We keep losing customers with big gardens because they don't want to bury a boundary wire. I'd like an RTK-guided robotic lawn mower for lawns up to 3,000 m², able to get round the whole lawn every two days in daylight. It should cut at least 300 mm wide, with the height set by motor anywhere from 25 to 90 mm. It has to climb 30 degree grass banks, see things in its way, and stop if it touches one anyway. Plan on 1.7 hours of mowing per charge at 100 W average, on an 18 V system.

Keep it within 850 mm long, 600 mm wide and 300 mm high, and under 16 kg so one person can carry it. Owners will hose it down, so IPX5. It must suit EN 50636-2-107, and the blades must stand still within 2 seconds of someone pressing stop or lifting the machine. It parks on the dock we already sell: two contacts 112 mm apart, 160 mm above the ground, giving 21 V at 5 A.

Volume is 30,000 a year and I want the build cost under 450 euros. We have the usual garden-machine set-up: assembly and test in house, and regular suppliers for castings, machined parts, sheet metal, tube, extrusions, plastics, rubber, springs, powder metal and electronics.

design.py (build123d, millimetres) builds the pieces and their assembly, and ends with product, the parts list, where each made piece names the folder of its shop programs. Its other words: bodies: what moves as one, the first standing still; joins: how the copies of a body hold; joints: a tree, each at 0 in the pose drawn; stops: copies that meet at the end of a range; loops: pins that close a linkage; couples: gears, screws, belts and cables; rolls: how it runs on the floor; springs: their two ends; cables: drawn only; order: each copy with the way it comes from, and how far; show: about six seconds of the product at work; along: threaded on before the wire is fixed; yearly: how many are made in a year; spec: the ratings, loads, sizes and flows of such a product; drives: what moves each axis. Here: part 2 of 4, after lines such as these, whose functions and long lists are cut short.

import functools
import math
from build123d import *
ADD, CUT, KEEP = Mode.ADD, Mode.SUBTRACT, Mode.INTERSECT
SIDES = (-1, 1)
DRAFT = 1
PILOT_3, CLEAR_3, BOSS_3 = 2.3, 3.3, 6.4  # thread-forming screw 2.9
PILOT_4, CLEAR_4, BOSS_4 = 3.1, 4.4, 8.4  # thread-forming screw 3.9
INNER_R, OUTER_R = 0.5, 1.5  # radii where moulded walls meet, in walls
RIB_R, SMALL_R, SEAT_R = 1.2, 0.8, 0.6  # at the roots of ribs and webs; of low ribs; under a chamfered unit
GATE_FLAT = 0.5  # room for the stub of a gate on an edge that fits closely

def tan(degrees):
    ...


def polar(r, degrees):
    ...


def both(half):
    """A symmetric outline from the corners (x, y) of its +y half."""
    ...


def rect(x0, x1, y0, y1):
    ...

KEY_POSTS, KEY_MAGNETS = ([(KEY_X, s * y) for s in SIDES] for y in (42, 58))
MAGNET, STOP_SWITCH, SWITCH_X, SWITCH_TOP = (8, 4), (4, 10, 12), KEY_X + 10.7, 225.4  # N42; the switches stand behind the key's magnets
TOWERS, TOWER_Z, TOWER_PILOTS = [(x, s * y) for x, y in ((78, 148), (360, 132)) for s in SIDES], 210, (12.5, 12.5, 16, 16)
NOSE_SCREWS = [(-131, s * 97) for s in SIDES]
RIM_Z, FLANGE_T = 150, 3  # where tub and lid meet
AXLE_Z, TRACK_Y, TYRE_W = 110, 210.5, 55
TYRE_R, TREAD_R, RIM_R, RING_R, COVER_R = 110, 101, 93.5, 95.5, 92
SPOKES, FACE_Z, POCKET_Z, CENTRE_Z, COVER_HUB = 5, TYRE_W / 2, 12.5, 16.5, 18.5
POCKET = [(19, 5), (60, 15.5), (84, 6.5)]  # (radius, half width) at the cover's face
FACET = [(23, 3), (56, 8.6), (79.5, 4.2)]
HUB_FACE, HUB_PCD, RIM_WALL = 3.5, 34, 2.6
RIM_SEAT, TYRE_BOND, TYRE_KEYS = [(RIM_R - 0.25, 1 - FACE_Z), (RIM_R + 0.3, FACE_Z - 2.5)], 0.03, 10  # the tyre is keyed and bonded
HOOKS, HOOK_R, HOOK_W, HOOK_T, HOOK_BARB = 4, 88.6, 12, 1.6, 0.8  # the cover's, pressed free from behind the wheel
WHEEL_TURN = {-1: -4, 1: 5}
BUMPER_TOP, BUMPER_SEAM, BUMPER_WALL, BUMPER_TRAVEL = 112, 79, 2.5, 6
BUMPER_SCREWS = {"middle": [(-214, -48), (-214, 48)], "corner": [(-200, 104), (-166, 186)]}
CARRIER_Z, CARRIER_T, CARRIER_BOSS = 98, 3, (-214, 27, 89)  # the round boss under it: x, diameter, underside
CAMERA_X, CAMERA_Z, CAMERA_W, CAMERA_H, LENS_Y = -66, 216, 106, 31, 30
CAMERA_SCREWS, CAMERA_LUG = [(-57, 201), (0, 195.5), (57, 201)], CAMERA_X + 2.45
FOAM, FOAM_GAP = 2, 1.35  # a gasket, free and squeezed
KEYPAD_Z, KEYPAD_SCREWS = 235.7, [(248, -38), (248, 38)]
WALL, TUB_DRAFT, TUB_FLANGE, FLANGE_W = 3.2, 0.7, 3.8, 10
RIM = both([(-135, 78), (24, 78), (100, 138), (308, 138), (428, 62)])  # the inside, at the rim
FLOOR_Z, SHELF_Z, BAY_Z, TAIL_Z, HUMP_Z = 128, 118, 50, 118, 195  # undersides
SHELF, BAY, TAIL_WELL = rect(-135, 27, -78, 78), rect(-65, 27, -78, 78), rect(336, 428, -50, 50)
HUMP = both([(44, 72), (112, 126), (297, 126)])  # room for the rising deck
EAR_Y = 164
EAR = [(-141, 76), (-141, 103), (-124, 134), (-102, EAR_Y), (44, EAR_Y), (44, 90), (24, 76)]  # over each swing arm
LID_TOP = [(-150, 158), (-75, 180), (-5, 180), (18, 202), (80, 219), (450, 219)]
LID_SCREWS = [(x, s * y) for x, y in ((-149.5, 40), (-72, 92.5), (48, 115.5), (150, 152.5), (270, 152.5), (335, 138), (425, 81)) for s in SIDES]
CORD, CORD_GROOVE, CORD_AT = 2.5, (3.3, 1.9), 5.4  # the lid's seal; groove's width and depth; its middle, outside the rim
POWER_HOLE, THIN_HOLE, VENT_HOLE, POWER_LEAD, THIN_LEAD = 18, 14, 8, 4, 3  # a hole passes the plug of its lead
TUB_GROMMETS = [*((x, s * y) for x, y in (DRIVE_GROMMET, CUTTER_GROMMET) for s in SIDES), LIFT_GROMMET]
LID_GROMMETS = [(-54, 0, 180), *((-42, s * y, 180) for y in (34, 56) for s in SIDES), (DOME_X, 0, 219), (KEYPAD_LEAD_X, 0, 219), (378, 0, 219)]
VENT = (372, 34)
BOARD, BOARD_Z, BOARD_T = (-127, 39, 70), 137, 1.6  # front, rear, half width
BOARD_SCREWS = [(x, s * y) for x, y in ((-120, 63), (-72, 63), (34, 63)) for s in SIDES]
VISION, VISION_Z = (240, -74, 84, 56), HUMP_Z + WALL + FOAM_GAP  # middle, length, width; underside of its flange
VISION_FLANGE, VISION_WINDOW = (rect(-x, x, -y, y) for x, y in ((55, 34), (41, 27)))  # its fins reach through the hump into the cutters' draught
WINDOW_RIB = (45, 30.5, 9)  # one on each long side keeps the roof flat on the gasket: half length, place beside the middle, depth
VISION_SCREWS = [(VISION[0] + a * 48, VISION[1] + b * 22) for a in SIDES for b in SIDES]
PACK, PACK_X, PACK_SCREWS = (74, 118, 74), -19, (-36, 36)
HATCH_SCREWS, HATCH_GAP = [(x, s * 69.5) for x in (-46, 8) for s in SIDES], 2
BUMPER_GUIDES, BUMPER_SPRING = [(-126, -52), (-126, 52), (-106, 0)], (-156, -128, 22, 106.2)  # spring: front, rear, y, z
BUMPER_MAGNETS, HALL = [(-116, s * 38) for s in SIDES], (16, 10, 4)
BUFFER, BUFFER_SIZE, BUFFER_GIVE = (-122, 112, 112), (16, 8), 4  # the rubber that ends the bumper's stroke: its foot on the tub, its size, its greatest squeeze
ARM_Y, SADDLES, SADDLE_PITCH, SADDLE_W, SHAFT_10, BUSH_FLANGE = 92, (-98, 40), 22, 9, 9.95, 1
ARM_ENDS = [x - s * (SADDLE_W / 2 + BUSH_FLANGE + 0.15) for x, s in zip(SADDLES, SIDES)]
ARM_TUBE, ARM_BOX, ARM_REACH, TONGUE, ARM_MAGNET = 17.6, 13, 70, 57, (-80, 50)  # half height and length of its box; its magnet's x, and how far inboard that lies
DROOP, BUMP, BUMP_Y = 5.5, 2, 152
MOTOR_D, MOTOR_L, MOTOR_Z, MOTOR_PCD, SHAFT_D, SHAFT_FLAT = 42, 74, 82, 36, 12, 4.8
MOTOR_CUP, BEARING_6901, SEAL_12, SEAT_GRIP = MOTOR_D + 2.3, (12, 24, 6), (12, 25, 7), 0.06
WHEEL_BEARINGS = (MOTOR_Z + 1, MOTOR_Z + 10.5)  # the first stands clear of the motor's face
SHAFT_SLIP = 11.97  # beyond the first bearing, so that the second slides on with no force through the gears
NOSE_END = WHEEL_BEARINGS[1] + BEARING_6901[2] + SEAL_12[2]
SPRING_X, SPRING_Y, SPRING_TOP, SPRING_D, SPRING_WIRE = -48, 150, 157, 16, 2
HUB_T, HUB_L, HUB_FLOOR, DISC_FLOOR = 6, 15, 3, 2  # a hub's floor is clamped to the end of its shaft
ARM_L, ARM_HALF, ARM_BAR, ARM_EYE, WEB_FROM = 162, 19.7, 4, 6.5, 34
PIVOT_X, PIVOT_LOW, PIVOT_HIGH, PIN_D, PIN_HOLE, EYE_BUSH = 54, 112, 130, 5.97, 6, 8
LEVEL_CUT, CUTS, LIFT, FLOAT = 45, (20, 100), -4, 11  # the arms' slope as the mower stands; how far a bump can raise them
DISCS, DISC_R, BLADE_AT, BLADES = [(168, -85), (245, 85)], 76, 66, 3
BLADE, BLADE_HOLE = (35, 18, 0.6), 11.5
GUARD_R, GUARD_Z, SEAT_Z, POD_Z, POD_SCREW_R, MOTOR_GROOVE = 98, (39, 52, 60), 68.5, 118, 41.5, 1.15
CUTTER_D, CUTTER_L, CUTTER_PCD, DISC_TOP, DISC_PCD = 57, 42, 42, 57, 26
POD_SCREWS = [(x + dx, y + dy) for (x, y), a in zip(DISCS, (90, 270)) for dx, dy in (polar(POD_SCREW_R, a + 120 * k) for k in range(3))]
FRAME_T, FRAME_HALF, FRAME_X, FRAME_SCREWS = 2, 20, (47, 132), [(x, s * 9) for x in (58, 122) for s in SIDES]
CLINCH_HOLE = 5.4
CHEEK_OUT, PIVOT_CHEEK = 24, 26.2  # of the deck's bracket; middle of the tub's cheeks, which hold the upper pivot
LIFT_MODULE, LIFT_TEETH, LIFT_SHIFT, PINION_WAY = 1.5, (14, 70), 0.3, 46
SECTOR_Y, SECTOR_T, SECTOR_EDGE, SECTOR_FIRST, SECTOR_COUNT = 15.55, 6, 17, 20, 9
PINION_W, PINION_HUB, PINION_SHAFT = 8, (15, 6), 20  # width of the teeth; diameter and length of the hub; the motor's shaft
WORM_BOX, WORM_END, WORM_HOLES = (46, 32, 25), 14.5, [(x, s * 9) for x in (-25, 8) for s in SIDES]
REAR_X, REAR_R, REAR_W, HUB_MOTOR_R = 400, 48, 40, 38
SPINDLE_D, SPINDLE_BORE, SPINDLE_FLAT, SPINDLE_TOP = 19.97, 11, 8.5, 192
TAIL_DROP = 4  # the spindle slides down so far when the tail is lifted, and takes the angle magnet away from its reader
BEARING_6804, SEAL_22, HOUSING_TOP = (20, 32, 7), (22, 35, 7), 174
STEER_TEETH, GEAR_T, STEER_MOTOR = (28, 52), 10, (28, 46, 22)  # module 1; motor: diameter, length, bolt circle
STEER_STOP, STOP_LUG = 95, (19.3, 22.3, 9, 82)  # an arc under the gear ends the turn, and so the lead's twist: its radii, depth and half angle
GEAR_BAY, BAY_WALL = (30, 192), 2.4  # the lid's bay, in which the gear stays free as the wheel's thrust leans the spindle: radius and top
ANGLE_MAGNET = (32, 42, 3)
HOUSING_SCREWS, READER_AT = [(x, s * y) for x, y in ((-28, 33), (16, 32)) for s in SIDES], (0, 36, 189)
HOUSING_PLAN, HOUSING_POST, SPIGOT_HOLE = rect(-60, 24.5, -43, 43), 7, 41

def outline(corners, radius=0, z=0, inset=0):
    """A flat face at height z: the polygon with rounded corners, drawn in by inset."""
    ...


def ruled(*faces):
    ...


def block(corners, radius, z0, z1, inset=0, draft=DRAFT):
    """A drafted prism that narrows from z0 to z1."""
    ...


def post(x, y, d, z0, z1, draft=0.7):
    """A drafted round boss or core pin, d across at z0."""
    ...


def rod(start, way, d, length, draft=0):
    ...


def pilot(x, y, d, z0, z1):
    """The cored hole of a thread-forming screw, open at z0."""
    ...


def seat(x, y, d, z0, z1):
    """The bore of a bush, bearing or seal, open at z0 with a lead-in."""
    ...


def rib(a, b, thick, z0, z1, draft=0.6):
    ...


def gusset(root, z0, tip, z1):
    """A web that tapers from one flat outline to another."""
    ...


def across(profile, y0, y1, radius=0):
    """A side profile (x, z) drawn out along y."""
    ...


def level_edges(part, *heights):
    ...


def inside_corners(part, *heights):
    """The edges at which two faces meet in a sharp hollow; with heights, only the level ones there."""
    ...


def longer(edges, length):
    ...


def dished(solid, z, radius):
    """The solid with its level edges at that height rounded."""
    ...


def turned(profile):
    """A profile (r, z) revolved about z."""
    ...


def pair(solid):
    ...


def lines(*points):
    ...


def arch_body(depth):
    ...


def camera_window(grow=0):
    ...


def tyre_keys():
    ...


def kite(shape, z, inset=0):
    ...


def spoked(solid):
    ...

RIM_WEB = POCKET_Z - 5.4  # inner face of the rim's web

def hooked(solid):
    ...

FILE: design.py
def make_rim():
    half, w, lean = TYRE_W / 2, RIM_WALL, 0.6
    with BuildPart() as rim:
        add(turned([(7.6, HUB_FACE), (25, HUB_FACE), (33, RIM_WEB), (RIM_R - w - lean, RIM_WEB), (RIM_R - w - 0.1, -half + 1), *RIM_SEAT,
                    (RING_R, half - 2.5), (RING_R, half), (COVER_R + 0.3, half), (COVER_R + 0.2, half - 2.4), (RIM_R - w + 0.1, half - 2.4),
                    (RIM_R - w - 0.2, RIM_WEB + w), (31.7, RIM_WEB + w), (23.7, HUB_FACE + 3), (7.6, HUB_FACE + 3)]))
        add(tyre_keys())
        ridge = [(30, 0.3), (56, 0.5), (75, 0.3)]
        add(spoked(ruled(kite(FACET, HUB_FACE + 1, -0.3), kite(FACET, POCKET_Z), kite(ridge, POCKET_Z + 3))))
        add(turned([(0, HUB_FACE - 1), (24.2, HUB_FACE - 1), (33, RIM_WEB), (0, RIM_WEB)]) - turned([(0, HUB_FACE), (25, HUB_FACE), (33, RIM_WEB), (33, 20), (0, 20)]), mode=CUT)
        add(post(0, 0, 180, RIM_WEB, -half, 0) - turned([(0, HUB_FACE), (25, HUB_FACE), (33, RIM_WEB), (33, 20), (0, 20)]), mode=CUT)
        add(spoked(ruled(kite([(26.5, 1.6), (56, 6.8), (77.6, 2.7)], HUB_FACE), kite([(27, 1.1), (56, 5.9), (76.8, 2.1)], POCKET_Z - 1.2))), mode=CUT)
        stiffener = ruled(*(Face(Wire.make_polygon([(r, y * t, z) for r, y in ((r0, -1), (RIM_R - 1.5, -1), (RIM_R - 1.5, 1), (r0, 1))])) for r0, t, z in ((32.5, 1.2, RIM_WEB + 0.5), (80, 0.8, -half + 6))))
        add([Rot(0, 0, a) * stiffener for k in range(SPOKES) for a in (k * 360 / SPOKES + 27, k * 360 / SPOKES + 45)])
        barrel = [e for e in inside_corners(rim.part, RIM_WEB + w) if e.geom_type == GeomType.CIRCLE]
        fillet([*barrel, *(e for e in inside_corners(rim.part) if (e @ 0.5).Z < RIM_WEB + 0.1 and e.length > 20)], INNER_R * w)
        add([post(*polar(HUB_PCD / 2, (k + 0.5) * 360 / SPOKES), 4.4, HUB_FACE + 3, HUB_FACE, 0) for k in range(SPOKES)], mode=CUT)
        add(hooked(block(rect(HOOK_R - HOOK_T - HOOK_BARB - 0.4, HOOK_R + 0.1, -HOOK_W / 2 - 0.3, HOOK_W / 2 + 0.3), 0, RIM_WEB, RIM_WEB + w, draft=0)), mode=CUT)
        add(hooked(block(rect(HOOK_R - 1, HOOK_R + HOOK_BARB + 0.2, -HOOK_W / 2 - 0.3, HOOK_W / 2 + 0.3), 0, RIM_WEB, RIM_WEB - w, draft=-DRAFT)), mode=CUT)  # flat seats for the barbs
    return rim.part


def cover_facet(depth):
    """A shallow diamond between two pockets, whose V points to the centre."""
    deep = Vector(69.5, 0, FACE_Z - 1.4 - depth)
    rim = [deep + (Vector(x, y, z - depth) - deep) * 1.15 for x, y, z in ((40, 0, 21.8), (68, -24, FACE_Z + 0.1), (84, 0, FACE_Z), (68, 24, FACE_Z + 0.1))]
    return Solid(Shell([Face(Wire.make_polygon([a, b, tip])) for tip in (deep, deep + Vector(0, 0, 20)) for a, b in zip(rim, rim[1:] + rim[:1])])).fix().rotate(Axis.Z, 180 / SPOKES)


def make_wheel_cover():
    wall, skirt, root, ledge = 2, RIM_R - RIM_WALL - 0.2, FACE_Z - 4.2, RIM_WEB - 0.1
    star = lambda r, z: outline([polar(r, k * 360 / SPOKES) for k in range(SPOKES)], 0, z)
    with BuildPart() as cover:
        for depth, mode in ((0, ADD), (wall, CUT)):
            with BuildPart(mode=mode) as room:
                if depth:
                    add(turned([(0, POCKET_Z - 4), (skirt - wall + 0.4, POCKET_Z - 4), (skirt - wall, FACE_Z - wall), (0, FACE_Z - wall)]))
                else:
                    add(turned([(0, POCKET_Z - wall), (skirt - 3, POCKET_Z - wall), (skirt - 3, root), (skirt - 0.3, root),
                                (skirt, FACE_Z - 2.2), (COVER_R, FACE_Z - 2.2), (COVER_R, FACE_Z - 0.5), (COVER_R - 1, FACE_Z), (0, FACE_Z)]))
                add(ruled(star(19, CENTRE_Z - depth), star(86, FACE_Z - depth + 0.3)), mode=CUT)
                add(spoked(cover_facet(depth)), mode=CUT)
                add(ruled(star(21.5 - depth, CENTRE_Z - depth - 0.5), star(18 - depth, COVER_HUB - depth)))  # the raised hub
                floor = [(r + d, h + 0.3) for (r, h), d in zip(FACET, (-0.5, 0, 0.5))]
                add(spoked(ruled(kite(floor, POCKET_Z - depth * 0.9, -depth * 0.9), kite(POCKET, FACE_Z + 0.5, -depth * 1.1))), mode=CUT)
        fillet(longer(inside_corners(cover.part), 8).filter_by(lambda edge: room.part.distance_to(edge @ 0.5) < 0.01 and (edge @ 0.5).Z > COVER_HUB), INNER_R * wall)
        add(spoked(ruled(kite(FACET, POCKET_Z + 0.5, -0.3), kite(FACET, POCKET_Z - 4, -0.35))), mode=CUT)
        add(turned([(10.2, COVER_HUB - 0.5), (11.2, COVER_HUB - 0.5), (11.4, COVER_HUB + 1), (10, COVER_HUB + 1)]), mode=CUT)  # the ring round the centre
        hook = [(-HOOK_T - 0.15, FACE_Z - 1), (1, FACE_Z - 1), (1, root), (0, root), (0, ledge), (HOOK_BARB, ledge), (HOOK_BARB, ledge - 0.6), (-0.4, ledge - 3.4), (0.2 - HOOK_T, ledge - 3.4)]
        add(block(rect(-COVER_R - 1, GATE_FLAT - COVER_R, -20, 20), 0, root, FACE_Z + 1, draft=0.6), mode=CUT)
        add(hooked(across([(HOOK_R + r, z) for r, z in hook], -HOOK_W, HOOK_W) & block(rect(80, 95, -HOOK_W / 2, HOOK_W / 2), 0, FACE_Z, 0, draft=0.6)))
    return cover.part


def wheel_place(side):
    return Pos(0, side * TRACK_Y, AXLE_Z) * Rot(-90 * side, 0, 0) * Rot(0, 0, -90 * side + WHEEL_TURN[side] * side)


# Chassis

def tub_body(depth):
    with BuildPart() as body:
        for plan, floor in ((RIM, FLOOR_Z), (SHELF, SHELF_Z), (BAY, BAY_Z), (TAIL_WELL, TAIL_Z)):
            pan = block(plan, 10, RIM_Z, floor + depth, depth - WALL, TUB_DRAFT)
            add(pan if plan is BAY and not depth else dished(pan, floor + depth, OUTER_R * WALL - depth))  # the hatch's gasket needs the bay's whole underside
    return body.part


@functools.cache
def hump_body(depth):
    return dished(block(HUMP, 14, FLOOR_Z, HUMP_Z + WALL - depth, depth - WALL, TUB_DRAFT), HUMP_Z + WALL - depth, OUTER_R * WALL - depth)


def at_lid_screws(*solids):
    """Copies of these at each of the lid's screws, with their x toward the wall."""
    wall = outline(RIM, 10).outer_wire()
    ways = [wall.distance_to_with_closest_points(Vector(p))[1] - Vector(p) for p in LID_SCREWS]
    return [Plane(p, x_dir=way, z_dir=(0, 0, 1)) * solid for p, way in zip(LID_SCREWS, ways) for solid in solids]


LID_EAR = [(-6.5, -5), (7.5, -19), (7.5, 19), (-6.5, 5)]
BUMP_Z = AXLE_Z + (BUMP_Y + 5 - ARM_Y) * tan(BUMP - 0.55) + MOTOR_CUP / 2 + 3 + 3  # the foot of the 3 mm bump stop, which meets the motor's cup
LIFT_HALLS = [(ARM_MAGNET[0], s * (ARM_Y - ARM_MAGNET[1])) for s in SIDES]


def ear_webs():
    """Under the right ear: the swing shaft's saddles, the gussets beside the spring, and the braced wall of the bumper's buffer."""
    root, foot, (x, y, z) = RIM_Z - TUB_FLANGE + 0.5, AXLE_Z + 0.3, BUFFER
    webs = [gusset(rect(at - 1.8, at + 1.8, 79, EAR_Y - 2), root, rect(at - 1.4, at + 1.4, 79.5, ARM_Y + 13), foot) for at in SADDLES]
    webs += [post(at, ARM_Y + a * SADDLE_PITCH / 2, BOSS_3 + 0.9, root, foot, 0.55) for at in SADDLES for a in SIDES]
    webs += [gusset(rect(at - 1.4, at + 1.4, 79, EAR_Y - 2), root, rect(at - 1.1, at + 1.1, 79, 84), FLOOR_Z + 2) for at in (SPRING_X - 14, SPRING_X + 14)]
    webs += [gusset(rect(x, x + 3.4, 64, y + 20), root, rect(x + 0.45, x + 2.95, 72, y + 9), z - 9), rib((x + 2, y + 1), (SADDLES[0], y + 1), 3, root, z - 6, 0.55)]
    return webs + [rib((x + 2, y - 7), (SADDLES[0] - 4, 79), 3, root, z, 0.55)]


def tub_ear():
    """The plate over the right swing arm, with its webs and a beam from saddle to saddle."""
    low = RIM_Z - TUB_FLANGE
    with BuildPart() as ear:
        add([block(rect(-160, 60, 50, 180), 0, RIM_Z, low), *ear_webs()])
        fillet(longer(inside_corners(ear.part, low), 4), RIB_R)
        add(block(EAR, 5, RIM_Z, AXLE_Z - 10).fuse(block(rect(-130, 46, 60, 90), 0, RIM_Z, AXLE_Z - 10)), mode=KEEP)
        add(rib((SADDLES[0] - 1, EAR_Y - 1.8), (SADDLES[1] + 1, EAR_Y - 1.8), 3, RIM_Z - 1, RIM_Z + 14))
        fillet(longer(inside_corners(ear.part, RIM_Z), 20).sort_by(Axis.Y)[0], INNER_R * WALL)
    return ear.part


def tub_step(plan, floor, upper_plan, upper_floor):
    """The fillet where a well hangs from the floor above it."""
    with BuildPart() as step:
        add([block(plan, 10, RIM_Z, floor, -WALL, TUB_DRAFT), block(rect(-200, 500, -200, 200), 0, upper_floor, RIM_Z, draft=0)])
        fillet(inside_corners(step.part, upper_floor), INNER_R * WALL)
        add(block(upper_plan, 10, upper_floor + 1, upper_floor - 3, 2.2, 5), mode=KEEP)
    return step.part


def make_tub():
    ear, shelf, roof = RIM_Z - TUB_FLANGE, SHELF_Z + WALL, HUMP_Z + WALL
    x0, x1, y, z = BUMPER_SPRING
    with BuildPart() as tub:
        add(tub_body(0))
        add([tub_step(BAY, BAY_Z, SHELF, SHELF_Z), tub_step(BAY, BAY_Z, RIM, FLOOR_Z), tub_step(TAIL_WELL, TAIL_Z, RIM, FLOOR_Z)])
        add(block(RIM, 10, ear + 0.5, ear - 1.8, 1.4 - FLANGE_W))  # bead under the seal's groove
        fillet(inside_corners(tub.part, ear - 1.8), INNER_R * WALL)
        add([block(RIM, 10, RIM_Z, ear, -FLANGE_W), *at_lid_screws(block(LID_EAR, 2, RIM_Z, ear))])
        add(at_lid_screws(post(0, 0, BOSS_4, ear + 1, RIM_Z - 13), rib((0, 0), (13, 0), 2.6, ear + 1, RIM_Z - 12)))
        add(pair(tub_ear()))
        add(pair(post(0, BUMP_Y, 16, ear + 1, BUMP_Z)))
        add(pair(post(0, BUMP_Y, 10, RIM_Z, BUMP_Z + WALL)), mode=CUT)
        add([post(x, s * (ARM_Y + SADDLE_PITCH / 2), d, RIM_Z, AXLE_Z + 15) for x, d in zip(SADDLES, (4, 3.2)) for s in SIDES], mode=CUT)  # these core the outer posts of the saddles
        add(tub_body(WALL), mode=CUT)
        add(hump_body(0))
        fillet(inside_corners(tub.part, FLOOR_Z + WALL).filter_by(lambda edge: edge.distance_to(hump_body(0)) < 0.01), INNER_R * WALL)
        add(hump_body(WALL), mode=CUT)
        groove = lambda at: block(RIM, 10, RIM_Z, RIM_Z - CORD_GROOVE[1], -at, 0)
        add(groove(CORD_AT + CORD_GROOVE[0] / 2) - groove(CORD_AT - CORD_GROOVE[0] / 2), mode=CUT)
        add(pair(post(SPRING_X, SPRING_Y, SPRING_D + 6.6, RIM_Z - 1, SPRING_TOP + WALL)))  # the springs' cups
        add(pair(post(SPRING_X, SPRING_Y, SPRING_D + 1.4, ear, SPRING_TOP)), mode=CUT)
        saddles = [(x, s * ARM_Y + a * SADDLE_PITCH / 2) for x in SADDLES for a in SIDES for s in SIDES]
        add([place * post(0, 0, SHAFT_10, -SWING_SHAFT, SWING_SHAFT, 0) for place in SWING_PLACES], mode=CUT)
        cheek = lambda front, back, half: rect(front, back, PIVOT_CHEEK - half, PIVOT_CHEEK + half)
        slot = [(PIVOT_X + a * (PIN_HOLE / 2 + flare), z) for a, flare, z in ((-1, 0, PIVOT_HIGH), (1, 0, PIVOT_HIGH), (1, 0.1, PIVOT_HIGH - 9), (-1, 0.1, PIVOT_HIGH - 9))]
        add(pair(gusset(cheek(42.6, 78, 2.25), HUMP_Z + 1, cheek(43.4, 64, 1.5), PIVOT_HIGH - 8)))  # these carry the deck's moment into the hump's wall
        add([across(slot, -32, 32), rod((PIVOT_X, -32, PIVOT_HIGH), (0, 1, 0), PIN_HOLE, 64)], mode=CUT)
        add(rib((FRAME_X[1] + 4, -127), (FRAME_X[1] + 4, 127), 2.4, HUMP_Z + 1, HUMP_Z - 5))
        half, aside, deep = WINDOW_RIB
        add([Pos(*VISION[:2]) * rib((-half, s * aside), (half, s * aside), 2.4, HUMP_Z + 1, HUMP_Z - deep) for s in SIDES])
        fillet(longer(inside_corners(tub.part), 50).filter_by(lambda edge: edge.distance_to(hump_body(WALL)) < 0.01), RIB_R)  # the roots of these ribs and the cheeks
        with Locations(*((x, y, shelf) for x, y in BUMPER_MAGNETS + LIFT_HALLS)):  # rims that place the Hall sensors
            add(block(rect(-HALL[0] / 2, HALL[0] / 2, -HALL[1] / 2, HALL[1] / 2), 2, -0.5, 0.9, -1.4) - block(rect(-HALL[0] / 2, HALL[0] / 2, -HALL[1] / 2, HALL[1] / 2), 2, 0.9, -0.5, -0.15))
        for gx, gy in BUMPER_GUIDES:  # posts, each braced against a knock
            shoulder = CARRIER_Z + CARRIER_T + 0.1
            add([post(gx, gy, 8.6, SHELF_Z + 1, shoulder), post(gx, gy, 6.2, shoulder + 1, CARRIER_Z - 0.1)])
            add(ruled(outline(rect(gx, -93, gy - 1.3, gy + 1.3), 0, SHELF_Z + 0.5), outline(rect(gx, gx + 5, gy - 1, gy + 1), 0, shoulder + 1)))
            if not gy:
                add([rib((gx, s * 3), (gx, s * 7), 2.6, SHELF_Z + 1, shoulder) for s in SIDES])  # shoulders over the wide slot
        for s in SIDES:  # seats of the bumper's springs
            add([rib((x1 + 1.1, s * y - 7.5), (x1 + 1.1, s * y + 7.5), 2.4, SHELF_Z + 1, z - 4.6), *(rib((x1 - 6, s * y + a * 6.4), (x1 + 1, s * y + a * 6.4), 2, SHELF_Z + 1, z - 4.6) for a in SIDES)])
        add([post(x, y, BOSS_3 + 0.4, (shelf if x < 0 else FLOOR_Z + WALL) - 1, BOARD_Z) for x, y in BOARD_SCREWS])
        add([post(x, y, BOSS_3, HUMP_Z + 1, z) for x, y in VISION_SCREWS for z in (VISION_Z, VISION_Z - 10.5)])  # these limit the gasket's squeeze
        add([post(x, y, BOSS_4, BAY_Z + 1, BAY_Z + 14) for x, y in HATCH_SCREWS])
        add([pilot(x, y, PILOT_4, RIM_Z, RIM_Z - 13) for x, y in LID_SCREWS] + [pilot(x, y, PILOT_4, BAY_Z, BAY_Z + 11.5) for x, y in HATCH_SCREWS]
            + [pilot(x, y, PILOT_3, AXLE_Z + 0.3, AXLE_Z + 11) for x, y in saddles] + [pilot(x, y, PILOT_3, CARRIER_Z - 0.1, SHELF_Z) for x, y in BUMPER_GUIDES]
            + [pilot(x, y, PILOT_3, BOARD_Z, shelf if x < 0 else FLOOR_Z + 1.4) for x, y in BOARD_SCREWS] + [pilot(x, y, PILOT_3, VISION_Z, VISION_Z - 8.5) for x, y in VISION_SCREWS], mode=CUT)
        add(Pos(*VISION[:2]) * block(VISION_WINDOW, 3, roof, HUMP_Z, draft=0), mode=CUT)
        add([post(x, y, POWER_HOLE, HUMP_Z, roof, 0) for x, y in TUB_GROMMETS] + [post(x, y, CLEAR_4, HUMP_Z, roof, 0) for x, y in FRAME_SCREWS]
            + [post(REAR_X + x, y, CLEAR_4, TAIL_Z, TAIL_Z + WALL, 0) for x, y in HOUSING_SCREWS] + [post(REAR_X, 0, SPIGOT_HOLE, TAIL_Z, TAIL_Z + WALL, 0)]
            + [post(x, y, CLEAR_4 + 0.1, RIM_Z, ear) for x, y in NOSE_SCREWS] + [block(bay_opening(), 5, BAY_Z, BAY_Z + WALL, draft=0)], mode=CUT)
    return tub.part


def bay_opening():
    x, y = (size / 2 + 2.5 for size in PACK[:2])
    return rect(PACK_X - x, PACK_X + x, -y, y)


def lid_body(depth):
    with BuildPart() as body:
        add(block(RIM, 10, RIM_Z, 225, depth - WALL, TUB_DRAFT))
        add(across([(x + depth / 3, z - depth) for x, z in LID_TOP] + [(450, 140), (-150, 140)], -160, 160, 9), mode=KEEP)
        roof = [face for face in body.faces() if face.normal_at().Z > 0.5]
        fillet(Shell(roof).edges().filter_by(lambda edge: sum(edge in face.edges() for face in roof) == 1), OUTER_R * WALL - depth)
    return body.part


def gear_bay(grow):
    r, top = GEAR_BAY[0] + grow, GEAR_BAY[1]
    return Pos(REAR_X, 0) * Rot(0, 0, 180) * turned([(0, RIM_Z), (r, RIM_Z), (r - (top - RIM_Z) * tan(TUB_DRAFT), top), (r - 5, top + 12), (0, top + 12)])

def make_lid():
    ear, ways = RIM_Z + FLANGE_T, [(10, 13)] * 2 + [(-8.5, 13.5)] * 2
    to_wall = lambda k, thick, top: [rib((x, y), (x + k * dx, y - k * math.copysign(dy, y)), thick, RIM_Z, top) for (x, y), (dx, dy) in zip(TOWERS, ways)]
    with BuildPart() as lid:
        add([lid_body(0), gear_bay(BAY_WALL), *to_wall(1.45, 3, TOWER_Z - 4), *(post(x, y, 20, RIM_Z, TOWER_Z, 2) for x, y in TOWERS)])  # each tower has a web to the wall, and a foot
        fillet(longer(inside_corners(lid.part), 50).filter_by(lambda edge: abs((edge % 0.5).Z) > 0.9), RIB_R)
        add([block(RIM, 10, RIM_Z, ear, -FLANGE_W), *at_lid_screws(block(LID_EAR, 2, RIM_Z, ear)), *to_wall(1, 14, ear)])
        fillet(inside_corners(lid.part, ear), RIB_R - 0.1)
        add(at_lid_screws(*pair(gusset(rect(-3, 13.5, 4.8, 7.2), ear - 0.5, rect(10, 13.4, 5, 7), ear + 7))))  # ribs from each ear to the wall
        add(pair(block([(-141, 80), (-141, 103), (-124, 107), (-112, 80)], 4, RIM_Z, ear)))
        add([lid_body(WALL), gear_bay(0)], mode=CUT)
        for wall, mode in ((1.8, ADD), (0, CUT)):  # a closed tower for each stop switch
            x, y = (size / 2 + 0.25 + wall for size in STOP_SWITCH[:2])
            add([Pos(SWITCH_X, at) * block(rect(-x, x, -y, y), 1 + wall, LID_TOP[-1][1] - WALL + wall, SWITCH_TOP + wall) for _, at in KEY_MAGNETS], mode=mode)
        add([post(x, y, 15, RIM_Z, TOWER_Z - FLANGE_T, 2) for x, y in TOWERS], mode=CUT)
        add([post(x, y, CLEAR_4, ear, RIM_Z, 0) for x, y in LID_SCREWS + NOSE_SCREWS] + [post(x, y, CLEAR_4, TOWER_Z, TOWER_Z - FLANGE_T, 0) for x, y in TOWERS]
            + [post(x, y, THIN_HOLE, z, z - WALL, 0) for x, y, z in LID_GROMMETS] + [post(*VENT, VENT_HOLE, LID_TOP[-1][1], LID_TOP[-1][1] - WALL, 0)], mode=CUT)
    return lid.part


def make_lid_seal():
    path = outline(RIM, 10, RIM_Z - CORD_GROOVE[1] + CORD / 2, -CORD_AT).outer_wire()
    with BuildPart() as seal:
        with BuildSketch(Plane(path @ 0, z_dir=path % 0)):
            Circle(CORD / 2)
        sweep(path=path)
    return seal.part


def make_grommet(hole, lead):
    """As fitted: its bore is stretched by a tenth over the lead."""
    r, bore = hole / 2, lead / 2
    return turned([(bore, -1.8), (r - 0.6, -1.8), (r + 0.7, 0), (r, 0), (r, WALL), (r + 1.3, WALL), (r + 0.5, WALL + 1.4), (bore, WALL + 1.4)])


def make_vent():
    r = VENT_HOLE / 2
    return turned([(0, -2), (r - 0.4, -2), (r + 0.4, 0), (r, 0), (r, WALL), (r + 2.5, WALL), (r + 2.5, WALL + 3), (0, WALL + 4)])


HATCH_PLAN, HATCH_POST, HATCH_FOAM = rect(-66.5, 28.5, -79, 79), 8, 3
CRADLE_H = 24  # the wall round the pack also keeps the hatch flat on its gasket


def make_battery_hatch():
    top = BAY_Z - HATCH_GAP
    with BuildPart() as hatch:
        add(block(HATCH_PLAN, 11, top, top - WALL))
        add([post(x, y, HATCH_POST, top - 1, BAY_Z) for x, y in HATCH_SCREWS])  # these limit the gasket's squeeze
        add(block(bay_opening(), 5, top - 1, top + CRADLE_H, 0.3, 0.55) - block(bay_opening(), 7, top + CRADLE_H, top, 2, 0.55))  # cradle
        add([post(x, y, CLEAR_4 + 0.1, BAY_Z, top - WALL) for x, y in HATCH_SCREWS] + [post(PACK_X, y, 4.5, top, top - WALL, 0) for y in PACK_SCREWS], mode=CUT)
    return hatch.part


def make_hatch_gasket():
    with BuildPart() as gasket:
        with BuildSketch():
            add(outline(HATCH_PLAN, 11))
            add(outline(bay_opening(), 5), mode=CUT)
            with Locations(*HATCH_SCREWS):
                Circle(HATCH_POST / 2 + 0.2, mode=CUT)
        extrude(amount=HATCH_FOAM)
    return gasket.part


def make_battery():
    with BuildPart() as pack:
        with BuildSketch():
            RectangleRounded(PACK[0], PACK[1], 5)
        extrude(amount=PACK[2])
        fillet(pack.faces().sort_by(Axis.Z)[-1].edges(), 3)
        add(block(rect(-33, -21, -30, -10), 1, PACK[2], PACK[2] + 8, draft=0))  # its socket, with the lead's plug
        add([post(0, y, 4, 0, 8, 0) for y in PACK_SCREWS], mode=CUT)  # inserts in the case, between the rows of cells
    return pack.part


def make_main_board():
    with BuildPart() as board:
        with BuildSketch():
            add(outline(rect(BOARD[0], BOARD[1], -BOARD[2], BOARD[2]), 4))
            with Locations(*BOARD_SCREWS):
                Circle(1.6, mode=CUT)
        extrude(amount=BOARD_T)
    return board.part


KEYPAD_PLAN = rect(227, 268, -43, 43)


def make_keypad_board():
    with BuildPart() as board:
        with BuildSketch():
            add(outline(KEYPAD_PLAN, 3))
            with Locations(*KEYPAD_SCREWS):
                Circle(1.6, mode=CUT)
        extrude(amount=BOARD_T)
    return board.part


def make_vision_computer():
    _, _, length, width = VISION
    with BuildPart() as unit:
        with BuildSketch():
            add(outline(VISION_FLANGE, 4))
            with Locations(*vision_holes()):
                Circle(CLEAR_3 / 2, mode=CUT)
        extrude(amount=2)
        with BuildSketch():
            RectangleRounded(length, width, 3)
        extrude(amount=10)
        with BuildSketch():
            with GridLocations(0, 6, 1, 9):
                Rectangle(length - 6, 1.6)
        extrude(amount=-14)  # fins of the heat spreader
    return unit.part


def vision_holes():
    return [(x - VISION[0], y - VISION[1]) for x, y in VISION_SCREWS]


def make_vision_gasket():
    with BuildPart() as gasket:
        with BuildSketch():
            add(outline(VISION_FLANGE, 4))
            add(outline(VISION_WINDOW, 3), mode=CUT)
            with Locations(*vision_holes()):
                Circle(BOSS_3 / 2 + 0.2, mode=CUT)
        extrude(amount=FOAM)
    return gasket.part


def make_rtk_receiver():
    with BuildPart() as unit:
        add(post(0, 0, 76, 0, 5, 0))
        for size, z in ((46, 5), (36, 9)):  # the two stacked patches
            with BuildSketch(Plane.XY.offset(z)):
                RectangleRounded(size, size, 4)
            extrude(amount=4)
    return unit.part


def make_camera():
    with BuildPart() as camera:
        add(Solid.extrude(camera_window().faces().sort_by(Axis.X)[0].moved(Pos(3.5, 0, 0)), (6, 0, 0)))
        back = Plane.YZ.offset(CAMERA_X + 3)
        extrude(back * outline(rect(-56, 56, CAMERA_Z - 16, CAMERA_Z + 15), 10), 17, dir=(1, 0, 0))
        for y, z in CAMERA_SCREWS:
            extrude(Plane.YZ.offset(CAMERA_LUG) * outline(rect(y - 4 - 6 * (y > 0), y + 4 + 6 * (y < 0), z - 3.6, z + 10), 3), 8, dir=(1, 0, 0))
        add([rod((CAMERA_LUG, y, z), (1, 0, 0), 3, 8) for y, z in CAMERA_SCREWS], mode=CUT)
        front = CAMERA_X - 2.5
        add(Solid.extrude(Plane.YZ.offset(front) * outline(rect(-CAMERA_W / 2, CAMERA_W / 2, CAMERA_Z - CAMERA_H / 2, CAMERA_Z + CAMERA_H / 2), 15, 0, 1.4), (0.8, 0, 0)), mode=CUT)
        for y, d in ((-LENS_Y, 19), (0, 10), (LENS_Y, 19)):  # two lenses and the lamp between them
            add(rod((front + 1, y, CAMERA_Z), (-1, 0, 0), d, 1))
            add(rod((front, y, CAMERA_Z), (1, 0, 0), d - 2.4, 3, 50 if d > 10 else 35), mode=CUT)
    return camera.part


def make_light_bar():
    with BuildPart() as bar:
        add(Solid.extrude(Plane.YZ.offset(-260) * outline(rect(86, 176, 127, 134)), (140, 0, 0)))
        add(arch_body(3.05), mode=KEEP)
        add(arch_body(5), mode=CUT)
    return bar.part


def make_sensor(length, width, height):
    with BuildPart() as sensor:
        with BuildSketch():
            RectangleRounded(length, width, min(length, width) / 4)
        extrude(amount=height)
    return sensor.part


def make_bumper_carrier():
    x0, _, y, z = BUMPER_SPRING
    top, pad, (boss_x, boss, boss_z) = CARRIER_Z + CARRIER_T, BUFFER[0] + 0.2 - BUFFER_SIZE[1] - BUMPER_TRAVEL, CARRIER_BOSS
    plan = both([(-233, 36), (-223, 78), (-204, 133), (-178, 189), (-158, 203), (-152, 184), (-160, 152), (pad, 128), (pad, 100), (-150, 82), (-150, 62), (-97, 62)])
    with BuildPart() as carrier:
        add(block(plan, 6, CARRIER_Z, top))
        for s in SIDES:
            add([rib((x0 - 1.2, s * y - 7.5), (x0 - 1.2, s * y + 7.5), 2.5, top - 1, z + 5), *(rib((x0 - 1, s * y + a * 6.4), (x0 + 6, s * y + a * 6.4), 2, top - 1, z + 5) for a in SIDES)])
        ribs = [((-194, 2), (-190, 84)), ((-190, 84), (-163, 172)), ((-192, 46), (-146, 46))]
        add([r for a, b in ribs for r in pair(rib(a, b, 2, top - 1, top + 7))] + [rib((-194, -3), (-194, 3), 2, top - 1, top + 7)])
        add(pair(rib((pad - 1.6, BUFFER[1] - 9), (pad - 1.6, BUFFER[1] + 9), 3, top - 1, BUFFER[2] + 8)))  # pads, which meet the buffers
        add([web for y in (BUFFER[1] - 6, BUFFER[1] + 6) for web in pair(gusset(rect(pad - 28, pad - 1, y - 1.1, y + 1.1), top - 1, rect(pad - 4, pad - 1.2, y - 0.8, y + 0.8), BUFFER[2] + 7))])
        add([post(x, y, MAGNET[0] + 4, top - 1, SHELF_Z - 2) for x, y in BUMPER_MAGNETS])
        add([post(x, y, MAGNET[0] + 0.1, SHELF_Z - 2, SHELF_Z - 2 - MAGNET[1], 0) + post(x, y, MAGNET[0] - 1, SHELF_Z - 4, top) for x, y in BUMPER_MAGNETS], mode=CUT)
        lip = [((-230, 0), (-230, 34)), ((-230, 33), (-222.5, 66))]  # underneath: the round boss, a lip along the front, and a tab at each end of it
        add([post(boss_x, 0, boss, CARRIER_Z, boss_z, 8), *(r for a, b in lip for r in pair(rib(a, b, 2, CARRIER_Z, CARRIER_Z - 4))), *pair(rib((-219, 76), (-211, 76), 2.4, CARRIER_Z, CARRIER_Z - 5))])
        add([post(boss_x, 0, boss - 4.6, top, boss_z + 2.6, 8), post(boss_x, 0, 6, boss_z, boss_z + 2.6, 0)], mode=CUT)
        with BuildSketch(Plane.XY.offset(CARRIER_Z)):
            for gx, gy in BUMPER_GUIDES:  # the middle slot is wide, so that a knock on one corner swings the bumper; no slot ends the stroke
                with Locations((gx - (BUMPER_TRAVEL + BUFFER_GIVE) / 2, gy)):
                    SlotCenterToCenter(BUMPER_TRAVEL + BUFFER_GIVE - 0.3, 6.5 if gy else 9.2)
            with Locations(*bumper_screws()):
                Circle(CLEAR_3 / 2)
        extrude(amount=CARRIER_T, mode=CUT)
    return carrier.part


def bumper_screws():
    return BUMPER_SCREWS["middle"] + [(x, s * y) for s in SIDES for x, y in BUMPER_SCREWS["corner"]]


# Front drives

def hull(a, ra, b, rb, z=0):
    """The flat outline round two circles."""
    a, b = Vector(*a, z), Vector(*b, z)
    way = (b - a).normalized()
    lean = (ra - rb) / (b - a).length
    m, n = (way * lean + Vector(-way.Y, way.X) * s * math.sqrt(1 - lean**2) for s in SIDES)
    return Face(Wire([Edge.make_line(a + m * ra, b + m * rb), Edge.make_three_point_arc(b + m * rb, b + way * rb, b + n * rb),
                      Edge.make_line(b + n * rb, a + n * ra), Edge.make_three_point_arc(a + n * ra, a - way * ra, a + m * ra)]))


def motor_screws():
    return [polar(MOTOR_PCD / 2, 45 + 90 * k) for k in range(4)]


def wheel_seats():
    """The mouth and the shoulder of each wheel bearing's seat."""
    return [(MOTOR_Z, WHEEL_BEARINGS[0] + BEARING_6901[2]), (NOSE_END - SEAL_12[2], WHEEL_BEARINGS[1])]


def arm_bores():
    """From each end of the arm's tube to the motor's cup: the seat of a bush, and room for the shaft."""
    return [along_x(x, 0, 0, -s) * (seat(0, 0, FLANGED_BUSH_OD, 0, 6) + post(0, 0, 11.8, 0, abs(x) - 20, 0.55)) for x, s in zip(ARM_ENDS, SIDES)]


def magnet_hole(length=5):
    return rod((ARM_MAGNET[0], -2.5, -ARM_MAGNET[1]), (0, 1, 0), MAGNET[0] + 0.1, length)


def make_swing_arm():
    """Even about its middle plane, so that one piece serves both sides."""
    cup, outer, (_, seal, seal_w), (front, rear), x = MOTOR_CUP, BEARING_6901[1], SEAL_12, ARM_ENDS, ARM_MAGNET[0]
    box, seat_from = rect(-62, -14, -ARM_BOX, ARM_BOX), SPRING_Y - ARM_Y - SPRING_D / 2 - 0.6
    tip = (SHELF_Z - AXLE_Z) / math.cos(math.radians(DROOP)) - TONGUE * tan(DROOP)  # half the tongue's height where it meets the tub
    barrel = post(0, 0, cup + 6, 0, MOTOR_Z + 4, 0.55)
    with BuildPart() as arm:
        add([block(box, 0, 0, ARM_REACH, draft=0.55), barrel, post(0, 0, seal + 5.2, MOTOR_Z, NOSE_END, 0.8)])
        fillet(inside_corners(arm.part, MOTOR_Z + 4), SMALL_R)
        fillet(longer(inside_corners(arm.part), 60), INNER_R * WALL)
        seats = [(SPRING_X - SPRING_D / 2 - 1.6, ARM_REACH - 2), (SPRING_X, seat_from), (SPRING_X + SPRING_D / 2 + 1.6, ARM_REACH - 2)]
        add([rib((at, -ARM_BOX - 3.3), (at, ARM_BOX + 3.3), 3.2, 0, end, 0.55) for at, end in seats])  # round the spring's foot
        add(gusset(rect(x - 8, -60.5, -1.8, 1.8), 2, rect(-63, -61, -1.3, 1.3), 50))
        fillet(longer(inside_corners(arm.part), 40), SMALL_R)
        with BuildPart(mode=CUT) as pocket:
            add(block(box, 0, ARM_REACH, 3, 3.4, 0.55))
            add(barrel, mode=CUT)
            fillet(longer(pocket.edges(), 60), RIB_R)
        add([ruled(hull((x + 2, 0), 10, (0, 0), cup / 2 + 4), hull((x + 2, 0), 9.9, (0, 0), cup / 2 + 3.9, 3)), rod((front, 0, 0), (1, 0, 0), ARM_TUBE, rear - front)])
        with BuildPart() as tongue:  # it ends the droop and carries the magnet
            add(block(rect(x - 7.5, x + 7.5, -2.45, 2.45), 0, 0, -TONGUE, draft=0.55))
            add([gusset(rect(at - 1.5, at + 1.5, -7, 7), 0, rect(at - 0.9, at + 0.9, -tip, tip), -TONGUE) for at in (x - 7.5, x + 7.5)])
            fillet(longer(inside_corners(tongue.part), 40), SEAT_R)
        add([dished(post(0, 0, cup + 20 * tan(0.7), -10, MOTOR_Z, 0.7), MOTOR_Z, SEAT_R), post(0, 0, 20.2, MOTOR_Z, NOSE_END, 0), seat(0, 0, seal, NOSE_END, NOSE_END - seal_w)], mode=CUT)
        add([post(a, b, 5.7, MOTOR_Z + 4, MOTOR_Z + 5, -DRAFT) for a, b in motor_screws()], mode=CUT)  # flat seats for the screws' heads
        add([seat(0, 0, outer - SEAT_GRIP, mouth, shoulder) for mouth, shoulder in wheel_seats()], mode=CUT)
        add([*arm_bores(), magnet_hole(), *(post(a, b, 3.4, MOTOR_Z + 4, MOTOR_Z) for a, b in motor_screws())], mode=CUT)
    return arm.part


def make_gearmotor(d, length, gears, holes, screw, boss):
    """A bought motor's case: its face lies on z = 0 and its shaft points up."""
    with BuildPart() as case:
        add(turned([(boss / 2, 0), (d / 2 - 0.5, 0), (d / 2, -0.5), (d / 2, -gears), (d / 2 - 0.6, -gears - 0.6), (d / 2 - 0.6, -length + 1.5), (d / 2 - 2, -length), (0, -length), (0, -12), (boss / 2, -12)]))
        add([post(x, y, screw, 0, -7, 0) for x, y in holes], mode=CUT)
    return case.part


def make_output(d, length, flat, flat_length, screw=0, inside=11.9):
    """A bought motor's shaft, with a flat and a tapped end."""
    with BuildPart() as shaft:
        add(post(0, 0, d, -inside, length, 0))
        chamfer(shaft.edges().group_by(Axis.Z)[-1], 0.4)
        add(block(rect(flat, d, -d, d), 0, length - flat_length, length, draft=0), mode=CUT)
        if screw:
            add(post(0, 0, screw, length, length - 12, 0), mode=CUT)
    return shaft.part


def make_drive_shaft():
    with BuildPart() as shaft:
        add(make_output(SHAFT_SLIP, HUB_SHAFT, SHAFT_FLAT, HUB_L - HUB_FLOOR + 1, 5))
        add(post(0, 0, SHAFT_D, -11.9, WHEEL_BEARINGS[0] + BEARING_6901[2] - MOTOR_Z, 0))  # the first bearing's seat
    return shaft.part


def make_seal(d, outer, width):
    r, R = d / 2, outer / 2
    return turned([(R, 0), (R, width), (R - 1.2, width), (R - 1.2, 1.6), (r + 2, 1.6), (r + 2, width - 0.6), (r, width - 2), (r + 1, 0)])


def make_bearing_ring(size, inner):
    d, outer, width = size
    split, land = d / 2 + 0.16 * (outer - d), outer / 2 - 0.16 * (outer - d)
    if inner:
        return turned([(d / 2, 0), (split, 0), (split, width / 2 - 1.1), (split - 0.7, width / 2 - 1.1), (split - 0.7, width / 2 + 1.1), (split, width / 2 + 1.1), (split, width), (d / 2, width)])
    balls = [(split + 0.1, width / 2 + 1.05), (split - 0.6, width / 2 + 1.05), (split - 0.6, width / 2 - 1.05), (split + 0.1, width / 2 - 1.05)]
    return turned([(split + 0.1, 0.3), (land, 0.3), (land, 0), (outer / 2, 0), (outer / 2, width), (land, width), (land, width - 0.3), (split + 0.1, width - 0.3), *balls])


def pin_profile(d, half, groove, width, at):
    """Half section of a pin with a clip groove at each end, which begins at that distance from its middle."""
    upper = [(d / 2, at), (groove / 2, at), (groove / 2, at + width), (d / 2, at + width), (d / 2, half - 0.5), (d / 2 - 0.5, half), (0, half)]
    return [(r, -z) for r, z in reversed(upper)] + upper


SWING_SHAFT = (SADDLES[1] - SADDLES[0]) / 2 + 6  # half its length
PIVOT_PIN = (PIN_D, 29, 5, 0.75, FRAME_HALF + FRAME_T + 0.15)
DECK_PIN = (PIN_D, CHEEK_OUT + 3, 5, 0.75, CHEEK_OUT + 0.15)


def make_pin(sizes):
    with BuildPart() as pin:
        revolve(Plane.XZ * outline(pin_profile(*sizes)), Axis.Z)
    return pin.part


def make_swing_shaft():
    with BuildPart() as shaft:
        Cylinder(SHAFT_10 / 2, 2 * SWING_SHAFT)
        chamfer(shaft.edges().filter_by(GeomType.CIRCLE), 0.5)
    return shaft.part


def make_pivot_pin():
    return make_pin(PIVOT_PIN)


def make_deck_pin():
    return make_pin(DECK_PIN)


def saddle_body():
    return block(rect(-15.5, 15.5, -SADDLE_W / 2, SADDLE_W / 2), 4, -0.3, -9)


def make_saddle_cap():
    half = [(3.2, -8.2), (7.2, -5.5), (7.7, -4), (17, -4), (17, 0)]
    with BuildPart() as cap:
        add(saddle_body())
        add(across([*half, *((-x, z) for x, z in reversed(half))], -5, 5), mode=KEEP)
        add([rod((0, -5, 0), (0, 1, 0), SHAFT_10, 10), *(post(a * SADDLE_PITCH / 2, 0, CLEAR_3 + 0.1, -0.3, -4) for a in SIDES)], mode=CUT)
    return cap.part


def d_hole(d, flat, z=0):
    half = math.sqrt(d * d / 4 - flat * flat)
    return Face(Wire([Edge.make_three_point_arc((flat, half, z), (-d / 2, 0, z), (flat, -half, z)), Edge.make_line((flat, -half, z), (flat, half, z))]))


WHEEL_HUB = (46, 20, HUB_T, HUB_L, HUB_FLOOR, 5.3, SHAFT_D + 0.05, SHAFT_FLAT + 0.03, [polar(HUB_PCD / 2, (k + 0.5) * 360 / SPOKES) for k in range(SPOKES)])
DISC_HUB = (36, 15, 5, 10, DISC_FLOOR, 4.3, 8.05, 3.53, [polar(DISC_PCD / 2, 60 + 120 * k) for k in range(3)])


def make_hub(sizes):
    """A flange on z = 0 with its boss above, a D bore down to a floor, and holes tapped M4."""
    flange, boss, thick, length, floor, screw, bore, flat, holes = sizes
    with BuildPart() as hub:
        with BuildSketch():
            Circle(flange / 2)
            with Locations(*holes):
                Circle(2, mode=CUT)
        extrude(amount=thick)
        with BuildSketch():
            Circle(boss / 2)
        extrude(amount=length)
        extrude(d_hole(bore, flat, floor), length, dir=(0, 0, 1), mode=CUT)
        add(post(0, 0, screw, 0, floor, 0), mode=CUT)
    return hub.part


def make_wheel_hub():
    return make_hub(WHEEL_HUB)


def make_disc_hub():
    return make_hub(DISC_HUB)


# Gears

def tooth_edges(module, teeth, shift, angles):
    """Involute teeth at the given angles, with straight root lines between them."""
    pitch, pressure = module * teeth / 2, math.radians(20)
    base, tip, root = pitch * math.cos(pressure), pitch + module * (1 + shift), pitch - module * (1.25 - shift)
    involute = lambda r: math.tan(a := math.acos(min(base / r, 1))) - a
    half = lambda r: math.degrees((math.pi / 2 + 2 * shift * math.tan(pressure) - 0.08) / teeth + involute(pitch) - involute(r))
    radii = [max(root, base - 0.01), (max(root, base) + tip) / 2, tip]
    edges = []
    for k, a in enumerate(angles):
        up, down = ([Vector(*polar(r, a + s * half(r))) for r in radii] for s in SIDES)
        feet = [Vector(*polar(root, a + s * half(root))) for s in SIDES]
        if k:
            edges.append(Edge.make_line(last, feet[0]))
        if base - root > 0.05:
            edges += [Edge.make_line(feet[0], up[0]), Edge.make_line(down[0], feet[1])]
        edges += [Edge.make_three_point_arc(*up), Edge.make_line(up[-1], down[-1]), Edge.make_three_point_arc(*down[::-1])]
        first, last = feet[0] if not k else first, feet[1]
    return edges, first, last


def gear_face(module, teeth, shift=0):
    edges, first, last = tooth_edges(module, teeth, shift, [k * 360 / teeth for k in range(teeth)])
    return Face(Wire([*edges, Edge.make_line(last, first)]))


PINION_L, PINION_SCREW, PINION_FLAT = PINION_W + PINION_HUB[1], PINION_W + PINION_HUB[1] / 2, 2.5


def make_pinion(module, teeth, shift, drilled):
    with BuildPart() as pinion:
        extrude(gear_face(module, teeth, shift), PINION_W, dir=(0, 0, 1))
        add(post(0, 0, PINION_HUB[0], 0, PINION_L, 0))
        bore = d_hole(6.06, PINION_FLAT + 0.03)
        extrude(bore.fillet_2d(0.4, bore.vertices()), PINION_L, dir=(0, 0, 1), mode=CUT)  # for a 6 mm D shaft
        if drilled:
            add(rod((PINION_FLAT, 0, PINION_SCREW), (1, 0, 0), 3, PINION_HUB[0] / 2), mode=CUT)  # tapped M3
    return pinion.part


def make_lift_pinion(drilled=True):
    return make_pinion(LIFT_MODULE, LIFT_TEETH[0], LIFT_SHIFT, drilled)


def make_steering_pinion(drilled=True):
    return make_pinion(1, STEER_TEETH[0], 0, drilled)


def make_lift_sector():
    """Its jaw carries the upper arm's web. The arms are free to rise until the lower one meets the jaw."""
    edges, first, last = tooth_edges(LIFT_MODULE, LIFT_TEETH[1], -LIFT_SHIFT, [SECTOR_FIRST + k * 360 / LIFT_TEETH[1] for k in range(SECTOR_COUNT)])
    hub = [Vector(*polar(8, a)) for a in (150, 210, 270)]
    jaws = [Vector(*p) for p in ((44, -8), (46, -6), (46, -1.5), (30, -1.5), polar(30, SECTOR_EDGE), polar(first.length - 0.3, SECTOR_EDGE))]
    with BuildPart() as sector:
        with BuildSketch():
            add(Face(Wire([*edges, *lines(last, Vector(*polar(last.length - 0.3, 64.5)), hub[0]), Edge.make_three_point_arc(*hub), *lines(hub[2], *jaws, first)])))
            Circle(PIN_HOLE / 2 + 0.05, mode=CUT)
            with Locations(polar(38, 40)):
                Circle(6, mode=CUT)  # lightening
        extrude(amount=SECTOR_T)
    return sector.part


def make_steering_gear():
    inner, outer, depth, half = STOP_LUG
    rim, floor = ANGLE_MAGNET[1] / 2 + 0.1, GEAR_T - ANGLE_MAGNET[2]
    with BuildPart() as gear:
        extrude(gear_face(1, STEER_TEETH[1]).moved(Pos(0, 0, 2)), GEAR_T - 2, dir=(0, 0, 1))
        add(post(0, 0, 23.6, 0, 2, 0))  # bears on the inner ring alone
        with BuildPart() as lug:  # its ends meet the housing's web between spindle and motor
            revolve(Rot(0, 0, -half) * (Plane.XZ * outline(rect(inner, outer, 2 - depth, 2))), Axis.Z, 2 * half)
            fillet(lug.edges().filter_by(Axis.Z), SMALL_R)
        add(turned([(13.5, GEAR_T), (13.8, floor), (rim, floor), (rim + 0.3, GEAR_T)]), mode=CUT)  # the magnet's recess, with draft for a punch's face
        extrude(d_hole(SPINDLE_D + 0.06, SPINDLE_FLAT + 0.03), GEAR_T, dir=(0, 0, 1), mode=CUT)
    return gear.part


# Lift and deck

def make_lift_arm(drilled=True):
    bar, mid = ARM_HALF - ARM_BAR, ARM_L / 2
    with BuildPart() as arm:
        with BuildSketch(Plane.XZ):
            with Locations((mid, 0)):
                SlotCenterToCenter(ARM_L, 2 * ARM_EYE)
        extrude(amount=ARM_HALF + 1, both=True)
        with BuildPart(mode=KEEP):
            for s in SIDES:
                add([block(rect(-8, ARM_L + 8, a * bar, a * ARM_HALF), 0, 0, s * (ARM_EYE + 1)) for a in SIDES])
                add([rib((x0, a * (bar + 1)), (x1, -a * (bar + 1)), 2, 0, s * 5) for x0, x1, a in ((62, 62, 1), (66, 102, 1), (106, 142, -1), (146, 146, 1))])
                add(block(rect(WEB_FROM, 147, -bar - 1, bar + 1), 0, 0, s * 1.5, draft=0))
        if drilled:
            add([rod((x, -ARM_HALF - 1, 0), (0, 1, 0), EYE_BUSH, 2 * ARM_HALF + 2) for x in (0, ARM_L)], mode=CUT)
    return arm.part


def pinion_at():
    dx, dz = polar(LIFT_MODULE * sum(LIFT_TEETH) / 2, PINION_WAY)
    return PIVOT_X + dx, PIVOT_HIGH + dz


FRAME_CHEEK = [(FRAME_X[1], 158), (92, 158), (PIVOT_X + 9, 128), (PIVOT_X + 9, PIVOT_LOW - 8), (FRAME_X[0], PIVOT_LOW - 8)]


def frame_holes(side):
    """(x, z, diameter) in a cheek: the gearmotor is on the right, and the key for its screws passes the left."""
    px, pz = pinion_at()
    return [(PIVOT_X, z, PIN_HOLE) for z in (PIVOT_LOW, PIVOT_HIGH)] + [(px - x, pz + z, 3.4 if side > 0 else 5) for x, z in WORM_HOLES] + [(px, pz, 11)] * (side > 0)


def channel(half, thick, top, low, x0, x1):
    """A sheet bent to a U that opens downward, with an inner radius of one thickness."""
    sheet = lambda grow: outline(rect(-half - grow, half + grow, low - 20, top - thick + grow), thick + grow)
    return Solid.extrude(Plane.YZ.offset(x0) * sheet(thick).cut(sheet(0)).face(), (x1 - x0, 0, 0))


def make_lift_frame():
    with BuildPart() as frame:
        add(channel(FRAME_HALF, FRAME_T, HUMP_Z, PIVOT_LOW - 8, *FRAME_X))
        add(across([(FRAME_X[0], HUMP_Z + 9), (FRAME_X[1], HUMP_Z + 9), *FRAME_CHEEK], -30, 30, 4), mode=KEEP)
        add([rod((x, s * (FRAME_HALF - 1), z), (0, s, 0), d, FRAME_T + 2) for s in SIDES for x, z, d in frame_holes(s)], mode=CUT)
        add([post(x, y, CLINCH_HOLE, HUMP_Z, HUMP_Z - FRAME_T, 0) for x, y in FRAME_SCREWS], mode=CUT)
    return frame.part


def make_lift_gearmotor():
    length, width, height = WORM_BOX
    with BuildPart() as unit:
        with BuildSketch():
            with Locations((WORM_END - length / 2, 0)):
                RectangleRounded(length, width, 3)
        extrude(amount=-height)
        add([post(0, 0, 10, 0, 0.8, 0), rod((WORM_END - length, 0, -height / 2), (-1, 0, 0), 24.4, 34)])
        add([post(0, 0, 6.1, 1, -12, 0), *(post(x, y, 3, 0, -5, 0) for x, y in WORM_HOLES)], mode=CUT)
    return unit.part


def cutter_screws():
    return [polar(CUTTER_PCD / 2, 30 + 120 * k) for k in range(3)]


def make_deck_guard():
    wall, (low, knee, top) = 2.6, GUARD_Z
    with BuildPart() as guard:
        for depth, mode in ((0, ADD), (wall, CUT)):
            with BuildPart(mode=mode) as pan:
                loft([hull(DISCS[0], r - k * depth, DISCS[1], r - k * depth, z) for r, k, z in ((GUARD_R, 1, low), (GUARD_R - 0.3, 1, knee - depth / 2), (GUARD_R - 10, 0.35, top - depth))], ruled=True)
                fillet(level_edges(pan.part, knee - depth / 2, top - depth), OUTER_R * wall - depth)
                boss = turned([(0, top - 4), (62 - depth * 1.4, top - 4), (48 - depth * 0.4, SEAT_Z - depth), (0, SEAT_Z - depth)])
                add([dished(boss, SEAT_Z - depth, OUTER_R * wall - depth).moved(Pos(x, y)) for x, y in DISCS])
                fillet(inside_corners(pan.part, top - depth), INNER_R * wall + depth)
        add([post(x, y, BOSS_3, SEAT_Z - 1, SEAT_Z - 9.5) for x, y in POD_SCREWS])
        add([pilot(x, y, PILOT_3, SEAT_Z, SEAT_Z - 9.5) for x, y in POD_SCREWS], mode=CUT)
        add([post(x + dx, y - dy, d, SEAT_Z, SEAT_Z - wall, 0) for x, y in DISCS for (dx, dy), d in [((0, 0), 16.5), *((p, 4.5) for p in cutter_screws())]], mode=CUT)
        add([turned(rect(24.7, 26.8, SEAT_Z - MOTOR_GROOVE, SEAT_Z)).moved(Pos(x, y)) for x, y in DISCS], mode=CUT)  # for O-rings 50 x 1.5
    return guard.part


def make_deck_carrier(drilled=True):
    """Two pods over the cutter motors, and the upright bracket between them."""
    wall, plate, x = 2.6, SEAT_Z + 3, PIVOT_X + ARM_L
    with BuildPart() as carrier:
        add([block(rect(x - 10, x + 13, s * (FRAME_HALF - 0.4), s * (CHEEK_OUT + 0.4)), 0, plate - 1, PIVOT_HIGH + ARM_EYE, draft=0.55) for s in SIDES])
        add([rib((x + 11, -CHEEK_OUT + 2), (x + 11, CHEEK_OUT - 2), 3.4, plate - 1, PIVOT_HIGH, 0.55)])
        fillet(longer(inside_corners(carrier.part), 40).sort_by(Axis.X)[:2], INNER_R * wall)
        add(ruled(*(hull(DISCS[0], r, DISCS[1], r, z) for r, z in ((47, SEAT_Z), (47 - 3 * tan(0.6), plate)))))
        add([dished(post(px, py, 68, SEAT_Z, POD_Z, 1), POD_Z, OUTER_R * wall) for px, py in DISCS])
        add([ruled(outline(rect(x - 34, x - 8, s * 22 - 1.4, s * 22 + 1.4), 0, plate - 0.5), outline(rect(x - 9.4, x - 8, s * 22 - 1, s * 22 + 1), 0, PIVOT_LOW - 12)) for s in SIDES])
        fillet(inside_corners(carrier.part, plate), INNER_R * wall)
        add([dished(post(px, py, 68 - 2 * wall, SEAT_Z, POD_Z - WALL, 1), POD_Z - WALL, INNER_R * wall) for px, py in DISCS], mode=CUT)
        add([turned(rect(33.6, 36.4, SEAT_Z, SEAT_Z + 1.5)).moved(Pos(px, py)) for px, py in DISCS], mode=CUT)  # for O-rings 68 x 2
        add([post(px, py, POWER_HOLE, POD_Z, POD_Z - WALL, 0) for px, py in DISCS] + [post(px, py, CLEAR_3, plate, SEAT_Z, 0) for px, py in POD_SCREWS], mode=CUT)
        if drilled:
            add([rod((x, -30, z), (0, 1, 0), PIN_HOLE, 56) for z in (PIVOT_LOW, PIVOT_HIGH)], mode=CUT)
    return carrier.part


DISC_LOW = LEVEL_CUT + 0.9


def blade_spots():
    return [polar(BLADE_AT, k * 360 / BLADES) for k in range(BLADES)]


def make_cutting_disc():
    t = 2.6
    with BuildPart() as disc:
        revolve(Plane.XZ * outline([(6.1, DISC_TOP - t), (23.6, DISC_TOP - t), (51.6, DISC_LOW), (DISC_R, DISC_LOW), (DISC_R - 0.1, DISC_LOW + 5), (DISC_R - 2.2, DISC_LOW + 5),
                                    (DISC_R - 2.4, DISC_LOW + t), (52, DISC_LOW + t), (24, DISC_TOP), (6.1, DISC_TOP)]), Axis.Z)
        add([post(x, y, 10.4, DISC_LOW + 1, DISC_LOW + 9) for x, y in blade_spots()])
        add([post(x, y, 5, DISC_LOW, DISC_LOW + 7.5, 0) for x, y in blade_spots()] + [post(x, y, 4.5, DISC_TOP, DISC_TOP - t, 0) for x, y in DISC_HUB[-1]], mode=CUT)
    return disc.part


BLADE_BEVEL, BLADE_BORE, BLADE_CORNER = 20, 5.2, 0.5

def make_blade():
    length, width, t = BLADE
    with BuildPart() as blade:
        with BuildSketch():
            with Locations((length / 2 - BLADE_HOLE, 0)):
                RectangleRounded(length, width, BLADE_CORNER)
            Circle(BLADE_BORE / 2, mode=CUT)
        extrude(amount=t)
        bevel = [(width / 2, 0), (width / 2, t), (width / 2 - t / tan(BLADE_BEVEL), t)]
        add(pair(Solid.extrude(Plane.YZ.offset(-BLADE_HOLE) * outline(bevel), (length, 0, 0))), mode=CUT)
    return blade.part


def make_blade_screw():
    with BuildPart() as screw:
        add(turned([(0, -6), (2, -6), (2, 0), (2.4, 0), (2.4, 1), (5, 1), (5, 2), (3.5, 3.4), (0, 3.4)]))
        add([block(rect(-a, a, -b, b), 0, 3.4, 1.6, draft=0) for a, b in ((2.2, 0.5), (0.5, 2.2))], mode=CUT)
    return screw.part


# Steering; these pieces are built about the steering axis

HOUSING_Z = TAIL_Z + WALL + FOAM_GAP
LOW_BEARING_Z, GEAR_Z = TAIL_Z + SEAL_22[2] + TAIL_DROP, HOUSING_TOP + TAIL_DROP


def steer_screws():
    return [(0, s * STEER_MOTOR[2] / 2) for s in SIDES]
